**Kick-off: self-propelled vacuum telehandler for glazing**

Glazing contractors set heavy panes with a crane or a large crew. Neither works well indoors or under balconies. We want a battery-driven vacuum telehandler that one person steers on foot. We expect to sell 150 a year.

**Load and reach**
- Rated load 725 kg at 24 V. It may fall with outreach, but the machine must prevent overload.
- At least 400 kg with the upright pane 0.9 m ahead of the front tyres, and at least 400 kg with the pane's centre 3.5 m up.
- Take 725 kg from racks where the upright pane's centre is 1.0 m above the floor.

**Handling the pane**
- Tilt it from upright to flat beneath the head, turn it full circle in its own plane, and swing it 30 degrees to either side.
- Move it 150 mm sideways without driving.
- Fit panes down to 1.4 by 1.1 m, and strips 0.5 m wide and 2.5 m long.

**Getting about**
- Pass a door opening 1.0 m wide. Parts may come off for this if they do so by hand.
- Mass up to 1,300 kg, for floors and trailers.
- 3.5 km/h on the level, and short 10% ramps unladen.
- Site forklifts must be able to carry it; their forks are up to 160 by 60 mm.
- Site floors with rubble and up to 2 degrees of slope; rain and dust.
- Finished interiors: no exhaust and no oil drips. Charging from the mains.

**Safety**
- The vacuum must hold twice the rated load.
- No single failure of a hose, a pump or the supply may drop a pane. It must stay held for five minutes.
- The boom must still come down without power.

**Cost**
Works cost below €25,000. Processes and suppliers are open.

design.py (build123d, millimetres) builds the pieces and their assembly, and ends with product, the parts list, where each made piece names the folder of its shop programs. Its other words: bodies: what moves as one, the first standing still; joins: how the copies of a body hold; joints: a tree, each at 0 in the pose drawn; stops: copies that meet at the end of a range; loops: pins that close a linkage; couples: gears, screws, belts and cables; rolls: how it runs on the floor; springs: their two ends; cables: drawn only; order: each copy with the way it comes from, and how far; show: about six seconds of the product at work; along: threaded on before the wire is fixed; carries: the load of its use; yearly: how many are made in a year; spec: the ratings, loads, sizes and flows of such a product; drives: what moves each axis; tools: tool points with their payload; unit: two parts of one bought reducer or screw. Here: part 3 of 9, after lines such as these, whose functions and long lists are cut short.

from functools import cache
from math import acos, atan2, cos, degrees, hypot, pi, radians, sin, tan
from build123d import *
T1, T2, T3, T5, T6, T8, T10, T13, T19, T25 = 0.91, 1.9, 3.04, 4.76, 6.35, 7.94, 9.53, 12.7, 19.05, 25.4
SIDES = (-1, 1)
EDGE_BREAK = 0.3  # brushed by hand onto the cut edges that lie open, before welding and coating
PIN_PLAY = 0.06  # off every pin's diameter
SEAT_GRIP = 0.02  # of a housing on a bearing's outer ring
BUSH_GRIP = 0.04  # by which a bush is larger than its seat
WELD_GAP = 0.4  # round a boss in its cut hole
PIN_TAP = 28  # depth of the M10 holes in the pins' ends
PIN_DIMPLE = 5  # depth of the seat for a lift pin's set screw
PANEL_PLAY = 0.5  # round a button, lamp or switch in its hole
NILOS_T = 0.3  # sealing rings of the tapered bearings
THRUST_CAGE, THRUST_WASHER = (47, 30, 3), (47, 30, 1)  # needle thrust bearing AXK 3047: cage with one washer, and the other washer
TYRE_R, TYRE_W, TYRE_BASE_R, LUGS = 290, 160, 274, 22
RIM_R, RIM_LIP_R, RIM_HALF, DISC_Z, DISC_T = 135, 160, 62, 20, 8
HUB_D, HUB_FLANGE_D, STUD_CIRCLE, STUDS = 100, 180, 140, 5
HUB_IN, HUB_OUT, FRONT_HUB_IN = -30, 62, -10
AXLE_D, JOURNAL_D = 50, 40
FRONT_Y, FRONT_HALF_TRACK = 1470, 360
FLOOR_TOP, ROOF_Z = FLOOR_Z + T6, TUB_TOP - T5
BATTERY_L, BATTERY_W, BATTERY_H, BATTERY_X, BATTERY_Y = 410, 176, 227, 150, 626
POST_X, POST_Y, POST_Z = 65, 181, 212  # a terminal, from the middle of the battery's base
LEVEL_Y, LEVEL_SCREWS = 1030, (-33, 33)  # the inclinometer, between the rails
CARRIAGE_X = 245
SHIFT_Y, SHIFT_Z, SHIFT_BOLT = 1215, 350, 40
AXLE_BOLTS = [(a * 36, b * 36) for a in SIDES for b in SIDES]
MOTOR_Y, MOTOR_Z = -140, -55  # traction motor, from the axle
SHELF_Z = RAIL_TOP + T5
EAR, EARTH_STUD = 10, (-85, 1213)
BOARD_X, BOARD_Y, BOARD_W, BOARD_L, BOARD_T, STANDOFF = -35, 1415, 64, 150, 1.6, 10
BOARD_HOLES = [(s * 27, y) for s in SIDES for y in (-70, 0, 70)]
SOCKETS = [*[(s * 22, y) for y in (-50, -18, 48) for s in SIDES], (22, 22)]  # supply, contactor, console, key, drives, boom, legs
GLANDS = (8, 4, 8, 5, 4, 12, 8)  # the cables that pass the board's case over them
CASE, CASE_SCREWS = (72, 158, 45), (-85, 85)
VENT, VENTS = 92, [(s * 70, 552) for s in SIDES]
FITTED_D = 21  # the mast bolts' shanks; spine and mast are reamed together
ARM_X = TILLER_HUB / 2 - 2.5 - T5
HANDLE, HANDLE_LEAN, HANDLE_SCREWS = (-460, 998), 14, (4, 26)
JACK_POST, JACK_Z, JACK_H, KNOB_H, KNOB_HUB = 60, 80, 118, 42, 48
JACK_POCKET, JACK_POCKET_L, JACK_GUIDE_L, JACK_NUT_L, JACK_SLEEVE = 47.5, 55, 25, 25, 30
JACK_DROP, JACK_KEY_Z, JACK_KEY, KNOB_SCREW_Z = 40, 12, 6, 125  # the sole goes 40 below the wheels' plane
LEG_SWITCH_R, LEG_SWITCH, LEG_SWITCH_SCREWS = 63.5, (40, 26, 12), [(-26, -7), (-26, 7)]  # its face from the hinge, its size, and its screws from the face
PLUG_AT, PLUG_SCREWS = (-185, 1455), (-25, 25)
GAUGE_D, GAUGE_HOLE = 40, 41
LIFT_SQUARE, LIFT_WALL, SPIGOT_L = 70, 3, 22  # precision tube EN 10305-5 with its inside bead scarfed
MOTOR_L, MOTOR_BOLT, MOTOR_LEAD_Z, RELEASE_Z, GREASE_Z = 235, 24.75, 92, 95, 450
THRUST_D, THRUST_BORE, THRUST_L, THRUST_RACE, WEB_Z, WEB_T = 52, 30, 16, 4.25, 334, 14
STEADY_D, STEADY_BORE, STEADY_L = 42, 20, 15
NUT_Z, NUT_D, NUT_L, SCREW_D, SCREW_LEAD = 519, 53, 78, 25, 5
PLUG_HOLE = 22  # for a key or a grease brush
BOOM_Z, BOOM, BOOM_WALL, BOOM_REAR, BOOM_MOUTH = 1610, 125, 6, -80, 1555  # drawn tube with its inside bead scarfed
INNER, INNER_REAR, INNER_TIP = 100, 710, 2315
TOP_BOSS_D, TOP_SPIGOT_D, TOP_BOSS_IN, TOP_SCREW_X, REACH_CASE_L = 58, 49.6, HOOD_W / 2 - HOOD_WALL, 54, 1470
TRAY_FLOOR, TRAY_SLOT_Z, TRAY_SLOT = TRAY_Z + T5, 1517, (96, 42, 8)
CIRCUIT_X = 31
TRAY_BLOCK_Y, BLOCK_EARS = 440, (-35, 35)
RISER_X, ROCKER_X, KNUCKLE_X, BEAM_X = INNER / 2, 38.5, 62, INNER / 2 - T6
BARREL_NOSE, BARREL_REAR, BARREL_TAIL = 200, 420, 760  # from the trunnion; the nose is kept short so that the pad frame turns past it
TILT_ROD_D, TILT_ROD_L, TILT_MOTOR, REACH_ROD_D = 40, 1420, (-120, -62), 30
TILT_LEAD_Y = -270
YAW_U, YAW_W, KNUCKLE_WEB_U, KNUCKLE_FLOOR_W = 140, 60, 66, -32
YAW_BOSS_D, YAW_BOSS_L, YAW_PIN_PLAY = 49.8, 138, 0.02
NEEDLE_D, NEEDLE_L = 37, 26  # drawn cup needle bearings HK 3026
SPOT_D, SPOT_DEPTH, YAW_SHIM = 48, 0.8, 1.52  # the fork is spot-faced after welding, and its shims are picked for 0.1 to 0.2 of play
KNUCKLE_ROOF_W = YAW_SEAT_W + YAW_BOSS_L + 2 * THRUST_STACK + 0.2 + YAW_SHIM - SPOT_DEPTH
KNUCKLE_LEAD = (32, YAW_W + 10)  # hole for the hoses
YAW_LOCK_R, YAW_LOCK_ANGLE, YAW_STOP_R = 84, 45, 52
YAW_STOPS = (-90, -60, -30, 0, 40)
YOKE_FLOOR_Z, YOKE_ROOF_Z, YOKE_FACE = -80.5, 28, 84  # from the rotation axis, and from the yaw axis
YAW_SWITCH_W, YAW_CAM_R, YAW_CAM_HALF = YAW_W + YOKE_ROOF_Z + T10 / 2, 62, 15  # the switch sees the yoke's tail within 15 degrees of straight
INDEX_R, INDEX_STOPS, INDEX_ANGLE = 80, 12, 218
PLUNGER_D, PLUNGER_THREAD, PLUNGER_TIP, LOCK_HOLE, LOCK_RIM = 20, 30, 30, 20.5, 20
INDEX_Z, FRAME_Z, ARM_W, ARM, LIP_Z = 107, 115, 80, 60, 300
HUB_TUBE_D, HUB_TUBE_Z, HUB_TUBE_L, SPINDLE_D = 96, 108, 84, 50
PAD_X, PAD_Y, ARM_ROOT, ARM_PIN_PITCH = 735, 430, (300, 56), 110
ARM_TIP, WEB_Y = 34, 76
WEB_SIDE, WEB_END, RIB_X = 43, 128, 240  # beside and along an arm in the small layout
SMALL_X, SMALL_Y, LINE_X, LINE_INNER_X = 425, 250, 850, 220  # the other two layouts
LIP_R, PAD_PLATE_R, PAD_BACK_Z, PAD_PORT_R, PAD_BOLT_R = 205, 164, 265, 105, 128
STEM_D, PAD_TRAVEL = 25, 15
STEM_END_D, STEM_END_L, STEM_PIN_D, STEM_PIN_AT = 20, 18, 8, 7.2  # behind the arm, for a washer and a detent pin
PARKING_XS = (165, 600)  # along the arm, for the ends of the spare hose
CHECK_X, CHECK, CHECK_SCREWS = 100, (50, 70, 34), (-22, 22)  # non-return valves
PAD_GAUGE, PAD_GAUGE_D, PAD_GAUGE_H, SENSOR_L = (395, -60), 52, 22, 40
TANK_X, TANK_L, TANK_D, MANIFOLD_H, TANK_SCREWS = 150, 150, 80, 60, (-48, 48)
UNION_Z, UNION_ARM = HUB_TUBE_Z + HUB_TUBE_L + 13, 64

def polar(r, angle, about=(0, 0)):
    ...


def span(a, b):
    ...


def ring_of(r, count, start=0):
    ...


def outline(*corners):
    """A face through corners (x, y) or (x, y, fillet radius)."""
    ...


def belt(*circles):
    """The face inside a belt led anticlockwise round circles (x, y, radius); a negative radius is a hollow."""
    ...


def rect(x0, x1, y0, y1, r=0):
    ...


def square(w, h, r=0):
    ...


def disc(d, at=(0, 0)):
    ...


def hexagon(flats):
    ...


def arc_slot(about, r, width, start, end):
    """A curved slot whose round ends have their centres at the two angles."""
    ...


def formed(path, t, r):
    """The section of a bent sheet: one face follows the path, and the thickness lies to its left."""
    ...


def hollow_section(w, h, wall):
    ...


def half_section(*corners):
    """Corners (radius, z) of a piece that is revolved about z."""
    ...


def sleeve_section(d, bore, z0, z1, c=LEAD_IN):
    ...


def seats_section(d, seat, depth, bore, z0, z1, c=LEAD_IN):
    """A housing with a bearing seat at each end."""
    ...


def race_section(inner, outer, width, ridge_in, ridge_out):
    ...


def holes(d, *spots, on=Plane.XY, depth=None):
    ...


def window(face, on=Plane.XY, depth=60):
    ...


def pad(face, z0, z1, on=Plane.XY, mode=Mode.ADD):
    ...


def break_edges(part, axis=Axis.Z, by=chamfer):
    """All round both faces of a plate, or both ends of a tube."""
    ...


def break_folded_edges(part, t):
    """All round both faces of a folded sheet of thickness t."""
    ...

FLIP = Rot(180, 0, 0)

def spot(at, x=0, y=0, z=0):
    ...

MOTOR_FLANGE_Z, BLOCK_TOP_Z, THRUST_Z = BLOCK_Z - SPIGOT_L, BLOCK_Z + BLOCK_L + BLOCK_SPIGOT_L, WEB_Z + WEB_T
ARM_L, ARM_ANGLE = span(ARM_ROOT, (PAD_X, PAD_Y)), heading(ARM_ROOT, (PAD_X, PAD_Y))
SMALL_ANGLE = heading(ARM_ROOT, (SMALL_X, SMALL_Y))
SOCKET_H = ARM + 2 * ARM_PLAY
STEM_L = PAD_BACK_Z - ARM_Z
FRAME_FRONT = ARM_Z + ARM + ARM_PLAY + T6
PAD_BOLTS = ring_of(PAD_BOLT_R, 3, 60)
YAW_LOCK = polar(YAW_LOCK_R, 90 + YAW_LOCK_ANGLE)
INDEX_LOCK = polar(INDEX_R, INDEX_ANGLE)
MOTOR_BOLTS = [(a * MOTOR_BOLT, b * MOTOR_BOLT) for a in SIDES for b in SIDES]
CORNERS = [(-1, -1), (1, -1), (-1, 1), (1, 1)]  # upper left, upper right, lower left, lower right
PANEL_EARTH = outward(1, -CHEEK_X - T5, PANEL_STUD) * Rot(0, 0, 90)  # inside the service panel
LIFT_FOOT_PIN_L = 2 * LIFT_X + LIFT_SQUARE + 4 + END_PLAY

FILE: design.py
@cache
def make_knuckle_web():
    with BuildPart() as part:
        extrude(rect(-KNUCKLE_X, KNUCKLE_X, KNUCKLE_FLOOR_W + T10, KNUCKLE_ROOF_W), T10)
        holes(36, KNUCKLE_LEAD)
        holes(12, (0, YAW_SWITCH_W))
    return part.part


@cache
def make_knuckle_roof():
    rear = KNUCKLE_WEB_U - YAW_U
    with BuildPart() as part:
        extrude(belt((-KNUCKLE_X, rear, 0), (KNUCKLE_X, rear, 0), (KNUCKLE_X, rear + 24, 0), (0, 0, 34), (-KNUCKLE_X, rear + 24, 0)), T10)
        holes(30, (0, 0))
        holes(SPOT_D, (0, 0), depth=SPOT_DEPTH)
    return part.part


@cache
def make_yaw_sector():
    """The lock drops into its holes, and the ends of its slot are the stops: 90 degrees right, 40 left."""
    rear = KNUCKLE_WEB_U - YAW_U
    with BuildPart() as part:
        extrude(disc(2 * (YAW_LOCK_R + LOCK_RIM)), T10)
        window(rect(-120, 120, -120, -40))
        extrude(rect(-KNUCKLE_X, KNUCKLE_X, rear, 0), T10)
        holes(30, (0, 0))
        holes(SPOT_D, (0, 0, T10), depth=SPOT_DEPTH)
        holes(LOCK_HOLE, *[polar(YAW_LOCK_R, 90 + YAW_LOCK_ANGLE + a) for a in YAW_STOPS])
        window(arc_slot((0, 0), YAW_STOP_R, 16.4, 90 + YAW_STOPS[0] + 0.22, 90 + YAW_STOPS[-1] - 0.22))
    return part.part


@cache
def make_yaw_boss():
    with BuildPart() as part:
        revolve(seats_section(YAW_BOSS_D, NEEDLE_D - SEAT_GRIP, NEEDLE_L + 0.5, 34, -YAW_BOSS_L / 2, YAW_BOSS_L / 2))
        holes(6, (0, 0), on=Plane.YZ.offset(-YAW_BOSS_D / 2), depth=12)  # grease nipple
    return part.part


@cache
def make_yaw_shim():
    with BuildPart() as part:
        extrude(disc(THRUST_WASHER[0]), YAW_SHIM)
        holes(30.4, (0, 0))
    return part.part


@cache
def make_yoke_floor():
    """Its loop is the handle by which the head is yawed."""
    with BuildPart() as part:
        extrude(belt((0, 0, 36), (45, YOKE_FACE, 0), (-135, YOKE_FACE - 20, 20), (-315, -35, 22), (-205, -30, 25), (-92, -14, -30)), T19)
        window(belt((-292, -30, 6), (-208, -20, 14), (-150, 46, 14)))
        break_edges(part)
        holes(YAW_BOSS_D + 0.2, (0, 0))
        holes(PLUNGER_THREAD, YAW_LOCK)
        holes(15.97, (0, YAW_STOP_R))
    return part.part


@cache
def make_yoke_roof():
    """Its tail works the yaw switch."""
    half = YAW_CAM_R * sin(radians(YAW_CAM_HALF))
    with BuildPart() as part:
        extrude(belt((0, 0, 36), (42, YOKE_FACE, 0), (-34, YOKE_FACE, 0)), T10)
        extrude(rect(-half, half, -2 * YAW_CAM_R, 0) & disc(2 * YAW_CAM_R), T10)
        holes(YAW_BOSS_D + WELD_GAP, (0, 0))
    return part.part


@cache
def make_yoke_face():
    with BuildPart() as part:
        extrude(belt((*INDEX_LOCK, 28), (35, -38, 14), (46, 74, 6), (-68, 74, 6)), T19)
        holes(SPINDLE_D, (0, 0))
        holes(PLUNGER_THREAD, INDEX_LOCK)
    return part.part


@cache
def make_spindle():
    """Hollow for the hoses; seats of two 32010 bearings, and M50 x 1.5 for the locknut."""
    r, back, face, seat, end = SPINDLE_D / 2, YOKE_FACE - 6, YOKE_FACE + T19, HUB_TUBE_Z, UNION_Z
    with BuildPart() as part:
        revolve(half_section((11.25, back), (r - 1.1, back), (r - 0.1, back + 1), (r - 0.1, face), (31, face), (31, seat), (r, seat), (r, end - 1), (r - 1, end), (11.25, end)))
        holes(24, (0, 0, end), depth=20)  # M24 x 1.5 for the rotary union
    return part.part


# ---- Pad frame


@cache
def make_frame_plate():
    """Each arm is held by two bolts with wing nuts; the further holes give the small and the in-line layout."""
    quarter = [(425, 0, 60), (440, 132, 25), (338, 212, 25), (246, WEB_Y + T5, 30)]
    half = [*[(x, -y, r) for x, y, r in quarter[:0:-1]], *quarter]
    line = LINE_X - ARM_L
    pins = [ARM_ROOT, polar(ARM_PIN_PITCH, ARM_ANGLE, ARM_ROOT), polar(ARM_PIN_PITCH, SMALL_ANGLE, ARM_ROOT)]
    with BuildPart() as part:
        extrude(outline(*half, *[(-x, -y, r) for x, y, r in half]), T6)
        holes(HUB_TUBE_D + WELD_GAP, (0, 0))
        holes(12.5, *[(a * x, b * y) for a, b in CORNERS for x, y in pins], *[(s * (line + k * ARM_PIN_PITCH), 0) for s in SIDES for k in (0, 1)])
        holes(STEM_D + 0.5, (-LINE_INNER_X, 0), (LINE_INNER_X, 0))
        break_edges(part)
        holes(5, (0, UNION_ARM), *[(s * CHECK_X, y) for s in SIDES for y in CHECK_SCREWS])
        holes(6, *[(s * PAD_GAUGE[0], PAD_GAUGE[1]) for s in SIDES])
    return part.part


@cache
def make_frame_web():
    """Runs the length of the frame, and bends out along the arms to their sockets' mouths."""
    flank = polar(WEB_SIDE, SMALL_ANGLE + 90, ARM_ROOT)
    half = [polar((WEB_Y - flank[1]) / sin(radians(SMALL_ANGLE)), SMALL_ANGLE, flank), polar(WEB_END, SMALL_ANGLE, flank)]
    with BuildPart() as part:
        pad(formed([*[(-x, y) for x, y in half[::-1]], *half], T5, T5), -SOCKET_H / 2, SOCKET_H / 2)
        break_folded_edges(part, T5)
        holes(5, *[(s * TANK_X + x, 0) for s in SIDES for x in TANK_SCREWS], on=Plane.XZ.offset(-WEB_Y), depth=10)
    return part.part


@cache
def make_short_web(length):
    """A rib or a socket's wall between the frame's plates."""
    with BuildPart() as part:
        extrude(square(length, SOCKET_H), T5)
    return part.part


@cache
def make_frame_hub():
    with BuildPart() as part:
        revolve(seats_section(HUB_TUBE_D, 80 - SEAT_GRIP, 20 + NILOS_T, 72, HUB_TUBE_Z, HUB_TUBE_Z + HUB_TUBE_L))
    return part.part


@cache
def make_index_disc():
    with BuildPart() as part:
        extrude(disc(2 * (INDEX_R + LOCK_RIM)), T8)
        holes(HUB_TUBE_D + WELD_GAP, (0, 0))
        holes(LOCK_HOLE, *ring_of(INDEX_R, INDEX_STOPS, INDEX_ANGLE))
    return part.part


@cache
def make_pad_arm():
    with BuildPart() as part:
        pad(hollow_section(ARM_W, ARM, 3), -24, ARM_L + ARM_TIP, Plane.YZ)
        break_edges(part, Axis.X)
        holes(12.5, (0, 0), (ARM_PIN_PITCH, 0))
        holes(STEM_D + 0.5, (span(ARM_ROOT, (SMALL_X, SMALL_Y)), 0), (ARM_L, 0))
        chamfer([edge for edge in part.edges() if edge.is_closed and abs(edge.center().Z) > ARM / 2 - 1], EDGE_BREAK)
        holes(5, *[(x, 0) for x in PARKING_XS], on=Plane.XZ.offset(ARM_W / 2), depth=5)
    return part.part


@cache
def make_arm_cap():
    with BuildPart() as part:
        extrude(square(ARM_W - 2, ARM - 2, 6), T3)
    return part.part


@cache
def make_pad_stem():
    """Slides in the arm between its washer and its shoulder."""
    shoulder, r, tip, end = ARM + PAD_TRAVEL - STEM_L, STEM_D / 2, STEM_END_D / 2, -STEM_L - STEM_END_L
    with BuildPart() as part:
        revolve(half_section((0, end), (tip - 1, end), (tip, end + 1), (tip, -STEM_L), (r - 1, -STEM_L), (r, 1 - STEM_L), (r, shoulder), (r + 2.5, shoulder), (r + 2.5, -T8), (r, -T8), (r, -2), (0, -2)))
        holes(STEM_PIN_D + 0.2, (0, -STEM_L - STEM_PIN_AT), on=Plane.YZ)
    return part.part


@cache
def make_pad_mount():
    """Three spokes with curved feet spread the stem's pull over the plate."""
    with BuildPart() as part:
        extrude(disc(76), T8)
        for angle in (60, 180, 300):
            extrude(Rot(0, 0, angle) * rect(0, PAD_BOLT_R, -16, 16), T8)
            extrude(arc_slot((0, 0), PAD_BOLT_R, 24, angle - 24, angle + 24), T8)
        holes(STEM_D + WELD_GAP, (0, 0))
        holes(9, *PAD_BOLTS)
    return part.part


@cache
def make_pad_plate():
    with BuildPart() as part:
        extrude(disc(2 * PAD_PLATE_R), T10)
        holes(8, *PAD_BOLTS)
        holes(12, (PAD_PORT_R, 0))  # vacuum port M12 x 1.5
    return part.part


@cache
def make_pad_rubber():
    """Bonded to the plate. The lip seals, the ribs bear on the glass, and their gaps let the air through."""
    lip, face = LIP_Z - PAD_BACK_Z, T10 + 5
    back = [(PAD_PLATE_R, T10), (PAD_PLATE_R, 0), (PAD_PLATE_R + 14, 0, 6), (PAD_PLATE_R + 24, 14, 10), (LIP_R, lip - 3), (LIP_R, lip)]
    with BuildPart() as part:
        revolve(half_section((0, T10), *back, (LIP_R - 5, lip), (PAD_PLATE_R + 8, face, 10), (0, face)))
        for r in (40, 80, 125, 150):
            for start in range(0, 360, 90):
                pad(arc_slot((0, 0), r, 10, start + 600 / r, start + 90 - 600 / r), face, face + 6)
        holes(10, (PAD_PORT_R, 0))
    return part.part


# ---- Standard parts

HEX = {5: (8, 3.5, 4.7), 6: (10, 4, 5.2), 8: (13, 5.3, 6.8), 10: (16, 6.4, 8.4), 12: (18, 7.5, 10.8), 16: (24, 10, 14.8), 20: (30, 12.5, 18)}  # flats, head, nut
CAP = {3: (5.5, 2.5), 4: (7, 3), 5: (8.5, 4), 6: (10, 5), 8: (13, 6)}  # head, key
BUTTON = {4: (7.6, 2.2, 2.5), 5: (9.5, 2.75, 3), 6: (10.5, 3.3, 4), 8: (14, 4.4, 5), 10: (17.5, 5.5, 6)}  # head, height, key


def shank(d, length):
    c = min(0.6, 0.12 * d)
    return [(0, -length), (d / 2 - c, -length), (d / 2, c - length), (d / 2, 0)]


@cache
def make_hex_bolt(d, length):
    with BuildPart() as part:
        revolve(half_section(*shank(d, length), (0, 0)))
        extrude(hexagon(HEX[d][0]), HEX[d][1])
    return part.part


@cache
def make_cap_screw(d, length):
    head, key = CAP[d]
    with BuildPart() as part:
        revolve(half_section(*shank(d, length), (head / 2, 0), (head / 2, 0.9 * d), (head / 2 - 0.1 * d, d), (0, d)))
        pad(hexagon(key), 0.45 * d, d, mode=Mode.SUBTRACT)
    return part.part


@cache
def make_button_screw(d, length):
    head, height, key = BUTTON[d]
    with BuildPart() as part:
        revolve(half_section(*shank(d, length), (head / 2, 0), (head / 2, 0.15 * height), (0.43 * head, 0.6 * height, 0.25 * head), (0.25 * head, height), (0, height)))
        pad(hexagon(key), 0.35 * height, height, mode=Mode.SUBTRACT)
    return part.part


@cache
def make_sunk_screw():
    with BuildPart() as part:
        revolve(half_section(*shank(6, 12)[:3], (3, -3.72), (6.72, 0), (0, 0)))
        pad(hexagon(4), -2.6, 0, mode=Mode.SUBTRACT)
    return part.part


@cache
def make_set_screw(d=6, length=10):
    with BuildPart() as part:
        revolve(half_section(*shank(d, length), (0, 0)))
        pad(hexagon(d / 2), -d / 2, 0, mode=Mode.SUBTRACT)
    return part.part


@cache
def make_fitted_bolt():
    with BuildPart() as part:
        add(make_hex_bolt(20, 165))
        pad(disc(FITTED_D - 0.02), -140, 0)
    return part.part


@cache
def make_key_screw():
    """Its dog point runs in the jack screw's keyway."""
    with BuildPart() as part:
        pad(disc(8), -21, 0)
        pad(disc(JACK_KEY), -25, -21)
        extrude(hexagon(10), 5.5)
    return part.part


@cache
def make_detent_pin():
    """Lies across the stem's end, with its ring toward +z and its ball past the hole."""
    r = STEM_END_D / 2
    with BuildPart() as part:
        pad(disc(STEM_PIN_D - 0.1), -r - 7, r + 3)
        pad(disc(28, (0, r + 14.2)) - disc(20, (0, r + 14.2)), -2, 2, Plane.YZ)
        pad(rect(0, STEM_PIN_D / 2 + 0.7, -1, 1), -r - 2, -r)
    return part.part


@cache
def make_grease_nipple():
    with BuildPart() as part:
        pad(disc(6), -5.5, 0)
        extrude(hexagon(7), 3)
        revolve(half_section((0, 3), (2.4, 3), (2.4, 6), (3.25, 7.5), (2.2, 10), (0, 10)))
    return part.part


@cache
def make_nut(d, height, collar=0):
    with BuildPart() as part:
        extrude(hexagon(HEX[d][0]), height)
        if collar:
            pad(disc(0.9 * HEX[d][0]), height, height + collar)
        holes(d, (0, 0))
    return part.part


@cache
def make_weld_nut():
    with BuildPart() as part:
        extrude(hexagon(14), 6.5)
        pad(disc(10.4), -0.9, 0)
        holes(8, (0, 0))
    return part.part


@cache
def make_clinch_nut():
    with BuildPart() as part:
        extrude(disc(7.9), 2)
        pad(disc(5.4), -0.9, 0)
        holes(4, (0, 0))
    return part.part


@cache
def make_ring(d, bore, height):
    """A washer, a spacer or a plain bush."""
    with BuildPart() as part:
        revolve(sleeve_section(d, bore, 0, height, min(0.5, (d - bore) / 10, height / 8)))
    return part.part


@cache
def make_inner_ring(bore, race, width):
    with BuildPart() as part:
        revolve(race_section(bore / 2, race / 2, width, 0, 3))
    return part.part


@cache
def make_outer_ring(race, d, width):
    with BuildPart() as part:
        revolve(race_section(race / 2 + 0.1, d / 2, width, 3, 0))
    return part.part


@cache
def make_nilos_ring(bore, d, step):
    """Clamped against the cone's back at z = 0; its lip runs on the cup's face."""
    i, o = bore / 2, d / 2
    with BuildPart() as part:
        revolve(half_section((i, 0), (o - 0.6, 0), (o - 0.6, 0.1 - step), (o, 0.1 - step), (o, NILOS_T), (i, NILOS_T)))
    return part.part


@cache
def make_thrust_rollers():
    """The housing washer of the 81206, with its cage of rollers."""
    with BuildPart() as part:
        pad(disc(THRUST_D), 0, THRUST_RACE)
        pad(disc(THRUST_D - 1), THRUST_RACE, THRUST_L - THRUST_RACE)
        holes(THRUST_BORE + 2, (0, 0))
    return part.part


@cache
def make_flanged_bush(bore, d, length, flange, t):
    """Its flange lies on z = 0."""
    r = (d + BUSH_GRIP) / 2
    with BuildPart() as part:
        revolve(half_section((bore / 2, -length), (r - 0.5, -length), (r, 1 - length), (r, 0), (flange / 2, 0), (flange / 2, t), (bore / 2 + 0.5, t), (bore / 2, t - 0.5)))
    return part.part


@cache
def make_locknut(thread, d, height, screw):
    with BuildPart() as part:
        revolve(sleeve_section(d, thread, 0, height))
        for angle in range(45, 360, 90):
            pad(Rot(0, 0, angle) * rect(d / 2 - 2.5, d, -3, 3), 0, height, mode=Mode.SUBTRACT)
        if screw:
            holes(6, (0, height / 2), on=Plane.XZ.offset(d / 2), depth=d / 2 - 10)
    return part.part


@cache
def make_dowel(d, length):
    """A dowel, from z = 0 up."""
    c = min(d / 10, 1)
    with BuildPart() as part:
        revolve(half_section((0, 0), (d / 2 - c, 0), (d / 2, c), (d / 2, length - c), (d / 2 - c, length), (0, length)))
    return part.part


@cache
def make_threaded_rod(d, length):
    with BuildPart() as part:
        revolve(half_section(*shank(d, length), (0, 0)))
    return part.part


@cache
def make_key(w, h, length):
    with BuildPart() as part:
        pad(belt((0, (w - length) / 2, w / 2), (0, (length - w) / 2, w / 2)), 0, h, Plane.YZ)
    return part.part


@cache
def make_wing_nut():
    with BuildPart() as part:
        revolve(half_section((0, 0), (11.5, 0), (9.5, 14), (0, 14)))
        for s in SIDES:
            pad(belt((s * 8, 7, 4), (s * 22, 22, 10)), -2.2, 2.2, Plane.XZ)
        holes(12, (0, 0))
    return part.part


@cache
def make_wing_screw():
    with BuildPart() as part:
        revolve(half_section(*shank(10, 20), (10, 0), (8, 12), (0, 12)))
        for s in SIDES:
            pad(belt((s * 6, 6, 4), (s * 17.5, 17, 8)), -2, 2, Plane.XZ)
    return part.part


@cache
def make_grommet(hole, bore, t):
    """For a sheet that lies from z = -t to 0."""
    r, i, lip = hole / 2, bore / 2, min(1.5, hole / 10)
    with BuildPart() as part:
        revolve(half_section((i, -t - 2), (r + lip / 2, -t - 2), (r + lip, -t), (r, -t), (r, 0), (r + 2.5, 0), (r + 2, 2), (i, 2)))
    return part.part


@cache
def make_blind_grommet(t):
    r = PLUG_HOLE / 2
    with BuildPart() as part:
        revolve(half_section((0, -t - 1.2), (r + 0.6, -t - 1.2), (r + 1.2, -t), (r, -t), (r, 0), (r + 2.5, 0), (r + 2, 1.5), (0, 1.5)))
    return part.part


@cache
def make_edge_guard():
    """Covers the inner boom's sawn rear end, which lies on z = 0, where the coiled hoses run in."""
    bore = INNER - 2 * BOOM_WALL
    with BuildPart() as part:
        pad(square(INNER, INNER, 2 * BOOM_WALL), -3, 0)
        pad(square(bore, bore, BOOM_WALL), 0, 12)
        window(square(bore - 4, bore - 4, BOOM_WALL - 2))
    return part.part


@cache
def make_edge_trim(w, h, r, t):
    """Lines a window in a sheet that lies from z = -t to 0."""
    with BuildPart() as part:
        pad(square(w, h, r), -t, 0)
        pad(square(w + 3, h + 3, r + 1.5), 0, 2)
        pad(square(w + 2, h + 2, r + 1), -t - 2, -t)
        window(square(w - 5, h - 5, r - 2.5))
    return part.part


@cache
def make_earth_lug():
    with BuildPart() as part:
        extrude(belt((0, 0, 5), (-10, 0, 2.5)), 1)
        pad(disc(5, (0, 2.5)), -18, -9, Plane.YZ)
        pad(rect(-18, -9, -1.5, 1.5), 0, 1)
        holes(5.3, (0, 0))
    return part.part


@cache
def make_standoff():
    with BuildPart() as part:
        extrude(hexagon(5.5), STANDOFF)
        pad(disc(3), -3, 0)
        holes(3, (0, 0, STANDOFF), depth=7)
    return part.part


# ---- Bought units


@cache
def make_tyre():
    """Foam-filled, with two rows of six-sided lugs."""
    w, pitch = TYRE_W / 2, 2 * pi * TYRE_R / LUGS
    wall = [(RIM_R, RIM_HALF), (RIM_LIP_R + 0.5, RIM_HALF), (RIM_LIP_R + 0.5, RIM_HALF + 6), (190, w, 60), (238, w), (240, w - 3), (244, w - 3), (246, w), (250, w), (TYRE_BASE_R, w - 16)]
    crown = [(252, w - 8), (256, w - 1), (TYRE_R - 5, w - 6, 12), (TYRE_R + 1, 14)]
    half = pitch / 2 - 5
    with BuildPart() as lug:
        extrude(half_section(*[(r[0], -r[1], *r[2:]) for r in crown], *crown[::-1]), half + 5, both=True)
        pad(outline((-half + 3, w + 2), (-half, 24), (-4, -10), (4, -10), (half, 24), (half - 3, w + 2)), 200, 320, Plane.YZ, Mode.INTERSECT)
        Cylinder(TYRE_R, 2 * TYRE_W, rotation=(0, 0, 90), mode=Mode.INTERSECT)
    with BuildPart() as part:
        revolve(half_section(*[(r[0], -r[1], *r[2:]) for r in wall], *wall[::-1]))
        add([Rot(0, 0, 360 * k / LUGS) * row * lug.part for k in range(LUGS) for row in (Rot(0, 0, 0), Rot(0, 0, 180 / LUGS) * FLIP)])
    return part.part


@cache
def make_rim():
    h, face = RIM_HALF, DISC_Z + DISC_T
    lip = [(RIM_R, h), (RIM_LIP_R, h), (RIM_LIP_R, h + 6, 2), (RIM_R - 6, h + 6, 8)]
    with BuildPart() as part:
        revolve(half_section((HUB_D / 2 + 0.25, DISC_Z), (RIM_R - 6, DISC_Z, 6), *[(r[0], -r[1], *r[2:]) for r in lip[::-1]], *lip, (RIM_R - 6, face + 10), (RIM_R - 14, face, 6), (HUB_D / 2 + 0.25, face)))
        for at in ring_of(106, 8, 20):  # bolts of the split rim
            pad(Pos(*at) * hexagon(16), DISC_Z - 8, face + 7)
        holes(13.5, *ring_of(STUD_CIRCLE / 2, STUDS))
    return part.part


@cache
def make_transaxle():
    with BuildPart() as part:
        pad(disc(74), -CARRIAGE_X, CARRIAGE_X, Plane.YZ)
        pad(belt((0, 0, 80), (MOTOR_Y, MOTOR_Z, 65)), -50, 50, Plane.YZ)
        pad(disc(120, (MOTOR_Y, MOTOR_Z)), 50, 195, Plane.YZ)
        pad(disc(96, (MOTOR_Y, MOTOR_Z)), 195, 232, Plane.YZ)  # brake
        for s in SIDES:
            pad(square(100, 100, 14), s * (CARRIAGE_X - 8) - 8, s * (CARRIAGE_X - 8) + 8, Plane.YZ)
            holes(12, *AXLE_BOLTS, on=Plane.YZ.offset(s * CARRIAGE_X), depth=16)
            holes(AXLE_D + 0.1, (0, 0), on=Plane.YZ.offset(s * CARRIAGE_X), depth=60)
    return part.part


@cache
def make_half_shaft():
    inner, end = CARRIAGE_X - 59.8 - FRONT_HALF_TRACK, HUB_OUT - 0.5
    r = JOURNAL_D / 2 - 0.02
    with BuildPart() as part:
        revolve(half_section((0, inner), (AXLE_D / 2, inner), (AXLE_D / 2, FRONT_HUB_IN), (r, FRONT_HUB_IN), (r, end - 1), (r - 1, end), (0, end)))
        pad(belt((0, 3, 6), (0, 47, 6)), 15, 25, Plane.YZ, Mode.SUBTRACT)
        holes(10, (0, 0, end), depth=PIN_TAP)
    return part.part


@cache
def make_shift_case():
    """Its flange lies on z = 0, and its barrel passes through both rails."""
    with BuildPart() as part:
        pad(disc(50), -198, 0)
        pad(belt((-SHIFT_BOLT, 0, 12), (0, -2, 28), (SHIFT_BOLT, 0, 12), (0, 2, 28)), 0, 8)
        pad(square(52, 60, 8), 8, 76)
        pad(disc(56, (0, 44)), 28, 108, Plane.XZ)
        holes(9, (-SHIFT_BOLT, 0), (SHIFT_BOLT, 0), depth=8)
        holes(25.1, (0, 0, -198), depth=262)
    return part.part


@cache
def make_shift_rod():
    with BuildPart() as part:
        pad(disc(25), -262, 0)
        holes(12, (0, 0), depth=28)
    return part.part


@cache
def make_battery():
    with BuildPart() as part:
        extrude(square(BATTERY_W, BATTERY_L, 6), BATTERY_H)
        chamfer(part.edges().group_by(Axis.Z)[-1], 4)
        for s in SIDES:
            pad(Pos(-POST_X - 4, s * (POST_Y + 4)) * square(56, 56), POST_Z - 17, BATTERY_H, mode=Mode.SUBTRACT)
            pad(disc(18, (-POST_X, s * POST_Y)), POST_Z - 17, POST_Z + 7)
    return part.part


@cache
def make_shelf_unit(size, terminals, fins=0):
    """An enclosure on two ears, with its terminals in a row on top."""
    _, _, w, length, h = size
    pitch = (length - 24) / (terminals - 1)
    with BuildPart() as part:
        extrude(square(min(w, 30), length + 4 * EAR - 4, 4), 3)
        extrude(square(w, length, 4), h)
        for k in range(fins):
            pad(rect(-w / 2, 3 - w / 2, 10 - length / 2, length / 2 - 10), 14 + 12 * k, 20 + 12 * k, mode=Mode.SUBTRACT)
        for k in range(terminals):
            pad(disc(min(13, 0.8 * pitch), (0, (k - (terminals - 1) / 2) * pitch)), h, h + 6)
        holes(5.5, *[(0, s * (length / 2 + EAR)) for s in SIDES])
    return part.part


@cache
def make_panel_unit(d, bezel, height, depth, t, dome=2, play=PANEL_PLAY):
    """A round instrument, lamp or switch that snaps into a panel t thick."""
    r = d / 2
    with BuildPart() as part:
        revolve(half_section((0, -depth), (r, -depth), (r, -t - 3), (r + play / 2 + 0.4, -t - 0.5), (r, -t), (r, 0), (bezel / 2, 0), (bezel / 2, height, dome), (0, height)))
    return part.part


@cache
def make_gauge():
    with BuildPart() as part:
        add(make_panel_unit(GAUGE_D, 45, 7, 24, T2, play=GAUGE_HOLE - GAUGE_D))
        pad(disc(32), 4, 7, mode=Mode.SUBTRACT)
        pad(belt((0, 0, 3), (8, 8, 0.6)), 4, 5.5)
        for angle in range(-45, 226, 45):
            pad(Rot(0, 0, angle) * rect(10.5, 14, -0.5, 0.5), 3.6, 4, mode=Mode.SUBTRACT)
    return part.part


@cache
def make_warning_plate():
    with BuildPart() as part:
        extrude(square(90, 70, 5), 1)
    return part.part


@cache
def make_inlet():
    with BuildPart() as part:
        pad(square(58, 46, 4), 0, 9)
        pad(square(47.8, 35.8, 1), -22, 0)
        pad(square(48.8, 20), -T2 - 1.5, -T2)
        pad(square(40, 28, 3), 5, 9, mode=Mode.SUBTRACT)
    return part.part


@cache
def make_key_box():
    with BuildPart() as part:
        pad(rect(-20, 20, 4, 96, 3), 0, 14)
        pad(rect(-27, 27, 2, 98, 6), 14, 42)
        fillet(part.edges().group_by(Axis.Z)[-1], 4)
        holes(5.5, (0, 14), (0, 86))
        holes(10, (0, 14, 42), (0, 86, 42), depth=31)
    return part.part


@cache
def make_tiller_head():
    with BuildPart() as part:
        pad(square(2 * ARM_X, 36, 5), -6, 60)
        loft([Plane.XY.offset(z) * square(w, d, r) for z, w, d, r in ((60, 2 * ARM_X, 36, 5), (105, 50, 46, 8), (135, 76, 62, 14), (165, 70, 60, 14))])
        for s in SIDES:  # grips
            with Locations(Pos(s * 66, 0, 140) * Rot(90, 0, 0)):
                Torus(22, 15)
            holes(8, *[(0, z) for z in HANDLE_SCREWS], on=Plane.YZ.offset(s * ARM_X), depth=15)
    return part.part


@cache
def make_tiller_button(w, d, h):
    with BuildPart() as part:
        extrude(square(w, d, 0.45 * d), h)
        fillet(part.edges().group_by(Axis.Z)[-1], 0.4 * d)
    return part.part


@cache
def make_jack_knob():
    """Its hub stands on the post at z = 0."""
    bore, hub = JACK_SLEEVE / 2, KNOB_HUB / 2
    with BuildPart() as part:
        revolve(half_section((bore, 0), (hub, 0), (hub, 14), (57, 14, 8), (57, KNOB_H, 10), (bore, KNOB_H)))
        holes(30, *ring_of(65, 6))
        holes(6, (0, KNOB_SCREW_Z - JACK_H), on=Plane.XZ.offset(-hub), depth=12)
    return part.part


@cache
def make_knob_cap():
    with BuildPart() as part:
        revolve(half_section((0, -1.5), (JACK_SLEEVE / 2, -1.5), (JACK_SLEEVE / 2, 0), (18, 0), (18, 16, 3), (0, 16)))
    return part.part

@cache
def make_gear_motor():
    """Brakes, Hall sensors, brushless motor and planetary gear, with its flange at z = 0."""
    release = (0, RELEASE_Z - MOTOR_FLANGE_Z)
    with BuildPart() as part:
        pad(square(60, 60, 5), -30, 0)
        pad(disc(60), -85, -30)
        pad(square(60, 60, 10), -190, -85)
        pad(disc(56), -MOTOR_L, -190)
        pad(disc(18, release), -30, -20, Plane.XZ)  # the holding brake's sprung release cam, for an 8 mm key
        pad(Pos(*release) * hexagon(8), -30, -22, Plane.XZ, Mode.SUBTRACT)
        holes(26.1, (0, 0), depth=34)
        pad(disc(36.2), -34, -28.9, mode=Mode.SUBTRACT)
        holes(5, *MOTOR_BOLTS, depth=14)
    return part.part


@cache
def make_gear_output():
    with BuildPart() as part:
        pad(disc(26), -33.8, 0)
        pad(disc(36), -33.8, -29)
        pad(square(14.05, 14.05), -28, 0, mode=Mode.SUBTRACT)
    return part.part


@cache
def make_roller_screw():
    """From the gear motor's flange up: square drive, locknut thread and seat of the 32004, seat of the 81206, collar, screw."""
    web, collar = WEB_Z - MOTOR_FLANGE_Z, THRUST_Z + THRUST_L - MOTOR_FLANGE_Z
    with BuildPart() as part:
        pad(square(14, 14, 1), -26, 2)
        pad(disc(STEADY_BORE), 2, web + 2)
        pad(disc(THRUST_BORE), web + 2, collar)
        pad(disc(THRUST_D - 2), collar, collar + 10)
        pad(disc(SCREW_D), collar + 10, 540)
    return part.part


@cache
def make_load_pin():
    """Carries both lift actuators' feet and measures their push; its head holds the amplifier."""
    r, end = (40 - PIN_PLAY) / 2, LIFT_FOOT_PIN_L / 2
    with BuildPart() as part:
        revolve(half_section((0, -end), (r - 1, -end), (r, 1 - end), (r, end), (26, end), (26, end + 22, 2), (0, end + 22)))
        pad(disc(14, (0, end + 11)), 20, 40, Plane.XZ)  # M12 plug
        holes(10, (0, 0, -end), depth=PIN_TAP)
        holes(10.5, (0, 0), on=Plane.YZ.offset(-r), depth=PIN_DIMPLE)
    return part.part


@cache
def make_limit_switch(wall=LIFT_WALL):
    with BuildPart() as part:
        pad(disc(12), -wall, 27 - wall)
        extrude(hexagon(17), 4)
    return part.part


@cache
def make_leg_switch():
    """Its face, at x = 0, sees the latch rod's nose in the notch."""
    length, w, h = LEG_SWITCH
    with BuildPart() as part:
        extrude(rect(-length, 0, -w / 2, w / 2, 2), h)
        holes(4.3, *LEG_SWITCH_SCREWS)
    return part.part


@cache
def make_inclinometer():
    with BuildPart() as part:
        extrude(square(40, 80, 6), 3)
        extrude(square(40, 52, 4), 26)
        holes(5.5, *[(0, y) for y in LEVEL_SCREWS])
    return part.part


@cache
def make_harness_plug():
    with BuildPart() as part:
        pad(rect(-36, 36, 0, 36, 4), 0, 4)
        pad(rect(-30, 30, -13, 13), 0, 22)
        pad(disc(32, (0, 30)), -40, 50, Plane.YZ)
        pad(disc(20, (0, 30)), -75, -40, Plane.YZ)
        holes(6.6, *[(x, 26) for x in PLUG_SCREWS], depth=4)
    return part.part


@cache
def make_signal_lamp():
    """On a swivel foot; its y is up."""
    with BuildPart() as part:
        pad(square(56, 36, 12), 0, 14)
        with Locations((0, 0, 30)):
            Sphere(22)
        pad(disc(24, (0, 30)), -62, -10, Plane.XZ)
        revolve(Pos(0, 0, 30) * outline((0, 45), (18, 45), (20, 58), (36, 66, 6), (36, 100, 14), (14, 112, 10), (0, 112)), Axis((0, 0, 30), (0, 1, 0)))
        holes(6, (-16, 0), (16, 0), depth=10)
    return part.part


@cache
def make_receiver():
    with BuildPart() as part:
        extrude(square(84, 140, 30), 55)
        fillet(part.edges().group_by(Axis.Z)[-1], 14)
        holes(5.5, (0, -32), (0, 32))
        holes(10, (0, -32, 55), (0, 32, 55), depth=44)
    return part.part


@cache
def make_terminal_block():
    with BuildPart() as part:
        extrude(square(88, 24, 3), 3)
        extrude(square(56, 44, 3), 24)
        holes(5.5, *[(x, 0) for x in BLOCK_EARS])
    return part.part


@cache
def make_vacuum_unit(size, kind):
    """Stands on two tapped holes, with a port near each end of its top."""
    _, length, h = size
    with BuildPart() as part:
        extrude(square(54, length, 4), 14)
        if kind == "filter":
            pad(disc(46), 14, h - 20)
        if kind == "pump":
            pad(disc(52, (0, 39)), 6 - length / 2, length / 2 - 6, Plane.XZ)
        if kind == "valve":
            pad(square(36, length - 10, 3), 14, h - 20)
        pad(square(50, length - 4, 12), h - 22, h)
        for s in SIDES:
            pad(disc(12, (0, s * (length / 2 - 14))), h, h + 6)
            holes(5, (0, s * (length / 2 - 12)), depth=10)
    return part.part


@cache
def make_tank():
    """Lies along x on a foot with two through holes; it has a port at each end."""
    axis = (0, TANK_D / 2 + 4)
    with BuildPart() as part:
        extrude(square(130, 44, 4), 6)
        pad(disc(TANK_D, axis), -TANK_L / 2, TANK_L / 2, Plane.YZ)
        fillet(part.edges().filter_by(GeomType.CIRCLE).group_by(SortBy.RADIUS)[-1], 2)
        pad(disc(16, axis), -TANK_L / 2 - 10, TANK_L / 2 + 10, Plane.YZ)
        holes(5.5, *[(x, 0) for x in TANK_SCREWS])
        holes(12, *[(x, 0, TANK_D + 4) for x in TANK_SCREWS], depth=TANK_D - 7)
    return part.part


@cache
def make_manifold():
    with BuildPart() as part:
        extrude(square(TANK_L, ARM - 1, 6), MANIFOLD_H)
        fillet(part.edges().group_by(Axis.Z)[-1], 4)
        pad(disc(16, (0, 44)), -TANK_L / 2 - 10, TANK_L / 2 + 10, Plane.YZ)
        holes(5.5, *[(x, 0) for x in TANK_SCREWS])
        holes(12, *[(x, 0, MANIFOLD_H) for x in TANK_SCREWS], depth=MANIFOLD_H - 11)
    return part.part


@cache
def make_check_valve():
    """Its inlet faces the union. It has an outlet at each end, and a port on the pads' side for the sensor."""
    w, length, h = CHECK
    with BuildPart() as part:
        extrude(square(w, length, 5), h)
        holes(5.5, *[(0, y) for y in CHECK_SCREWS])
        holes(10, *[(0, y, h) for y in CHECK_SCREWS], depth=h - 11)
        holes(10, (0, h / 2), on=Plane.YZ.offset(w / 2), depth=9)
    return part.part


@cache
def make_vacuum_sensor():
    with BuildPart() as part:
        pad(disc(10), -7, 0)
        extrude(hexagon(17), 8)
        pad(disc(16), 8, SENSOR_L)
    return part.part


@cache
def make_pad_gauge():
    """Stands on a stud, with its hose port toward +x."""
    r, h = PAD_GAUGE_D / 2, PAD_GAUGE_H
    with BuildPart() as part:
        revolve(half_section(*shank(6, 6), (r, 0), (r, h, 3), (r - 5, h), (r - 5, h - 3), (0, h - 3)))
        pad(disc(8, (0, h / 2)), r - 2, r + 8, Plane.YZ)
        pad(belt((0, 0, 5), (11, 11, 0.6)), h - 3, h - 1.5)
        for angle in range(-45, 226, 45):
            pad(Rot(0, 0, angle) * rect(16.5, 20, -0.5, 0.5), h - 3.4, h - 3, mode=Mode.SUBTRACT)
    return part.part


@cache
def make_parking_plug():
    with BuildPart() as part:
        pad(disc(5), -4, 0)
        extrude(hexagon(10), 5)
        pad(disc(13), 5, 24)
        pad(disc(13, (0, 17)), 0, 22, Plane.YZ)
    return part.part


@cache
def make_reach_case():
    """Rear eye at the origin; motor, gear and screw lie in line along z."""
    with BuildPart() as part:
        pad(disc(62), 0.5 - TOP_BOSS_IN, TOP_BOSS_IN - 0.5, Plane.YZ)
        pad(disc(50), 0, 40)
        pad(disc(66), 36, 330)
        pad(disc(56), 330, REACH_CASE_L)
        pad(square(81, 71, 6), REACH_CASE_L - 70, REACH_CASE_L - 40)
        holes(40, (0, 0), on=Plane.YZ)
        holes(REACH_ROD_D + 0.1, (0, 0, REACH_CASE_L), depth=1060)
    return part.part


@cache
def make_eye_rod(d, length, eye_w):
    """An actuator's rod, with its eye at the origin, running along -z."""
    with BuildPart() as part:
        pad(disc(44), -eye_w / 2, eye_w / 2, Plane.YZ)
        pad(disc(d), -length, 0)
        holes(25, (0, 0), on=Plane.YZ)
    return part.part


@cache
def make_tilt_case():
    """Trunnion seats at the origin, the rod to the rear, gear and motor at the front."""
    with BuildPart() as part:
        pad(square(68, 68, 10), -BARREL_NOSE, BARREL_REAR, Plane.XZ)
        pad(disc(54), BARREL_REAR, BARREL_TAIL, Plane.XZ)  # guides the rod
        pad(disc(44), 0.5 - ROCKER_X, ROCKER_X - 0.5, Plane.YZ)
        pad(belt((0, 4, 40), (*TILT_MOTOR, 42)), -BARREL_NOSE - 12, 48 - BARREL_NOSE, Plane.XZ)
        pad(disc(78, TILT_MOTOR), 48 - BARREL_NOSE, 273 - BARREL_NOSE, Plane.XZ)
        pad(belt((-BARREL_REAR + 40, 22, 26), (-BARREL_REAR + 100, 10, 20)), -24, 24, Plane.YZ)  # limit switch housing
        pad(disc(14, (-BARREL_REAR + 40, 30)), -27, 27, Plane.YZ)  # the heads of its screws
        pad(Pos(0, TILT_LEAD_Y) * square(40, 20, 8), -48, -30)  # cable glands
        holes(TILT_ROD_D + 0.1, (0, 0), on=Plane.XZ.offset(BARREL_TAIL), depth=BARREL_TAIL - 12)
        for s in SIDES:
            holes(20, (0, 0), on=Plane.YZ.offset(s * (ROCKER_X - 0.5)), depth=5)
            holes(16, (0, 0), on=Plane.YZ.offset(s * (ROCKER_X - 0.5)), depth=22)
    return part.part


@cache
def make_trunnion_screw():
    with BuildPart() as part:
        revolve(half_section((0, -43), (8, -43), (8, -27), (9.98, -27), (9.98, 0), (15, 0), (15, 9), (14, 10), (0, 10)))
        pad(hexagon(10), 3, 10, mode=Mode.SUBTRACT)
    return part.part


@cache
def make_plunger_body():
    with BuildPart() as part:
        pad(disc(PLUNGER_THREAD), -19, 34)
        extrude(hexagon(32), 8)
        holes(PLUNGER_D, (0, 0))
        pad(disc(PLUNGER_D + 3), 4, 19, mode=Mode.SUBTRACT)
    return part.part


@cache
def make_plunger_pin():
    r = PLUNGER_D / 2 - 0.04
    with BuildPart() as part:
        revolve(half_section((0, -PLUNGER_TIP), (r - 1, -PLUNGER_TIP), (r, 1 - PLUNGER_TIP), (r, 5), (r + 1.3, 5), (r + 1.3, 8), (r, 8), (r, 34), (13, 34), (13, 42), (18, 46), (18, 54, 4), (0, 54)))
    return part.part


@cache
def make_union_core():
    with BuildPart() as part:
        pad(disc(24), -12, 0)
        extrude(hexagon(32), 8)
        pad(disc(22), 8, 34)
        pad(disc(27), 34, 37)
    return part.part


@cache
def make_union_ring():
    """Turns with the pad frame, to which its arm is screwed."""
    with BuildPart() as part:
        pad(square(56, 50, 8), 8.2, 33.8)
        pad(belt((0, 0, 12), (0, UNION_ARM, 9)), 8.2, 12)
        pad(disc(16, (0, UNION_ARM)), FRAME_FRONT - UNION_Z, 14)
        holes(22.1, (0, 0, 12))
        holes(5.5, (0, UNION_ARM, 12))
    return part.part


@cache
def make_elbow():
    """Its body holds the pad's own non-return valve."""
    with BuildPart() as part:
        pad(disc(12), -8, 0)
        extrude(hexagon(24), 6)
        pad(disc(22), 6, 24)
        pad(disc(13, (0, 17)), 0, 22, Plane.YZ)
        holes(7, (0, 0, -8), depth=29)
        holes(6, (0, 17), on=Plane.YZ.offset(22), depth=22)
    return part.part


@cache
def make_board():
    with BuildPart() as part:
        extrude(square(BOARD_W, BOARD_L, 3), BOARD_T)
        holes(3.2, *BOARD_HOLES)
    return part.part


@cache
def make_board_case():
    """Seals on the shelf by its gasket, and has a gland over each socket."""
    w, length, h = CASE
    with BuildPart() as part:
        extrude(square(40, length + 24, 5), 3)
        extrude(square(w, length, 5), h)
        pad(square(w - 4, length - 4, 3), 0, h - 2, mode=Mode.SUBTRACT)
        for at, d in zip(SOCKETS, GLANDS):
            pad(Pos(*at) * hexagon(d + 10), h, h + 10)
            holes(d + 0.4, at)
        holes(4.5, *[(0, y) for y in CASE_SCREWS])
    return part.part


@cache
def make_filter_vent():
    """Snaps into the housing's wall. Its louvres shed rain, and a mat lies behind them."""
    half = VENT / 2
    with BuildPart() as part:
        pad(square(VENT + 20, VENT + 20, 5), 0, 10)
        pad(square(VENT - 0.2, VENT - 0.2, 1), -10, 0)
        pad(square(VENT + 0.8, 30), -T3 - 1.5, -T3)
        for y in range(-36, 37, 12):
            pad(outline((y - 1, 11), (y + 6, 11), (y - 1, 2), (y - 8, 2)), 6 - half, half - 6, Plane.YZ, Mode.SUBTRACT)
    return part.part


# ---- Cables and hoses


def coil(a, b, r, turns, phase=0):
    """Points and directions of a coiled stretch, which opens out from its axis at both ends. Coils of other phases lie between its turns."""
    along = Plane(Plane(a, z_dir=Vector(b) - Vector(a)).location * Rot(0, 0, phase))
    run, lead = (Vector(b) - Vector(a)).length, 2.3 * r
    pitch = (run - 2 * lead) / turns
    marks = [((*polar(r, 90 * k), lead + pitch * k / 4), (*polar(r, 90 * k + 90), pitch / (2 * pi) + 0.35 * r * (k in (0, 4 * turns)))) for k in range(4 * turns + 1)]
    marks = [((0, -0.9 * r, 0.62 * lead), (0.72, -0.25, 0.7)), *marks, ((0, 0.9 * r, run - 0.62 * lead), (-0.72, -0.25, 0.7))]
    marks = [((-0.3 * r, -0.3 * r, 0), (0, -0.2, 1)), *marks, ((-0.3 * r, 0.3 * r, run), (0, -0.2, 1))]
    return [(along.from_local_coords(at), (along.from_local_coords(way) - along.origin).normalized()) for at, way in marks]


def heads(at, way):
    """A point that a cable passes in a given direction."""
    return [(Vector(at), Vector(way).normalized())]


def cable(d, *route, finish="black rubber"):
    """A route is body names, each followed by corners, coils and headed points on it. Corners are rounded to 3.3 diameters."""
    nodes, through = [], []
    for item in route:
        if isinstance(item, str):
            body = item
        else:
            nodes += [(body, *node) for node in item] if isinstance(item[0], tuple) else [(body, Vector(item), None)]
    for k, (body, at, way) in enumerate(nodes):
        back, on = nodes[max(k - 1, 0)][1] - at, nodes[min(k + 1, len(nodes) - 1)][1] - at
        if way is not None or k in (0, len(nodes) - 1):
            marks = [(at, (on - back).normalized() if way is None else way)]
        else:
            leg = min(max(3.3 * d / tan(radians(back.get_angle(on)) / 2), d), 0.98 * back.length, 0.98 * on.length)
            marks = [(at + back.normalized() * leg, -back.normalized()), (at + on.normalized() * leg, on.normalized())]
        through += [[body, [round(v, 2) for v in p], [round(v, 4) for v in w]] for p, w in marks]
    return {"d": d, "finish": finish, "through": through}


def terminal(unit, k, count=5):
    x, y, _, length, h = unit
    return (x, y + (k - (count - 1) / 2) * (length - 24) / (count - 1), SHELF_Z + h + 6)


def signal_plug(unit, along):
    x, y, w, _, h = unit
    return (x - w / 2 + 7, y + along, SHELF_Z + h)


def port(unit, s, end):
    y, length, h = unit
    return (s * CIRCUIT_X, y + end * (length / 2 - 14), TRAY_FLOOR + h + 6)


def socket(k):
    return (BOARD_X + SOCKETS[k][0], BOARD_Y + SOCKETS[k][1], SHELF_Z + STANDOFF + BOARD_T)


def over(a, b, z):
    """Up from a, across at height z and down to b."""
    return [a, (*a[:2], z), (*b[:2], z), b]


def through_shelf(a, z, x, row):
    """Up from a, across at height z, and down through the shelf's slot into the channel between the rails."""
    return over(a, (x, 1236 + 20 * row, 432 - 18 * row), z)


UP, DOWN, AHEAD, ASTERN = (0, 0, 1), (0, 0, -1), (0, 1, 0), (0, -1, 0)
RED, GREEN = "#c8202c plastic", "#12913f plastic"
POST = {s: s * (BATTERY_X - POST_X - 9) for s in SIDES}
POST_LEVEL = FLOOR_TOP + POST_Z
CIRCUIT = {-1: "black plastic", 1: RED}
EARTH = (EARTH_STUD[0] - 14, EARTH_STUD[1], SHELF_Z + 5)
PANEL_LUG = spot(PANEL_EARTH, -18, 0, 2.5)
SPINE_RUN = 656  # between the spine's belly and the mast bolts
BLOCK_TOP = TRAY_FLOOR + 24
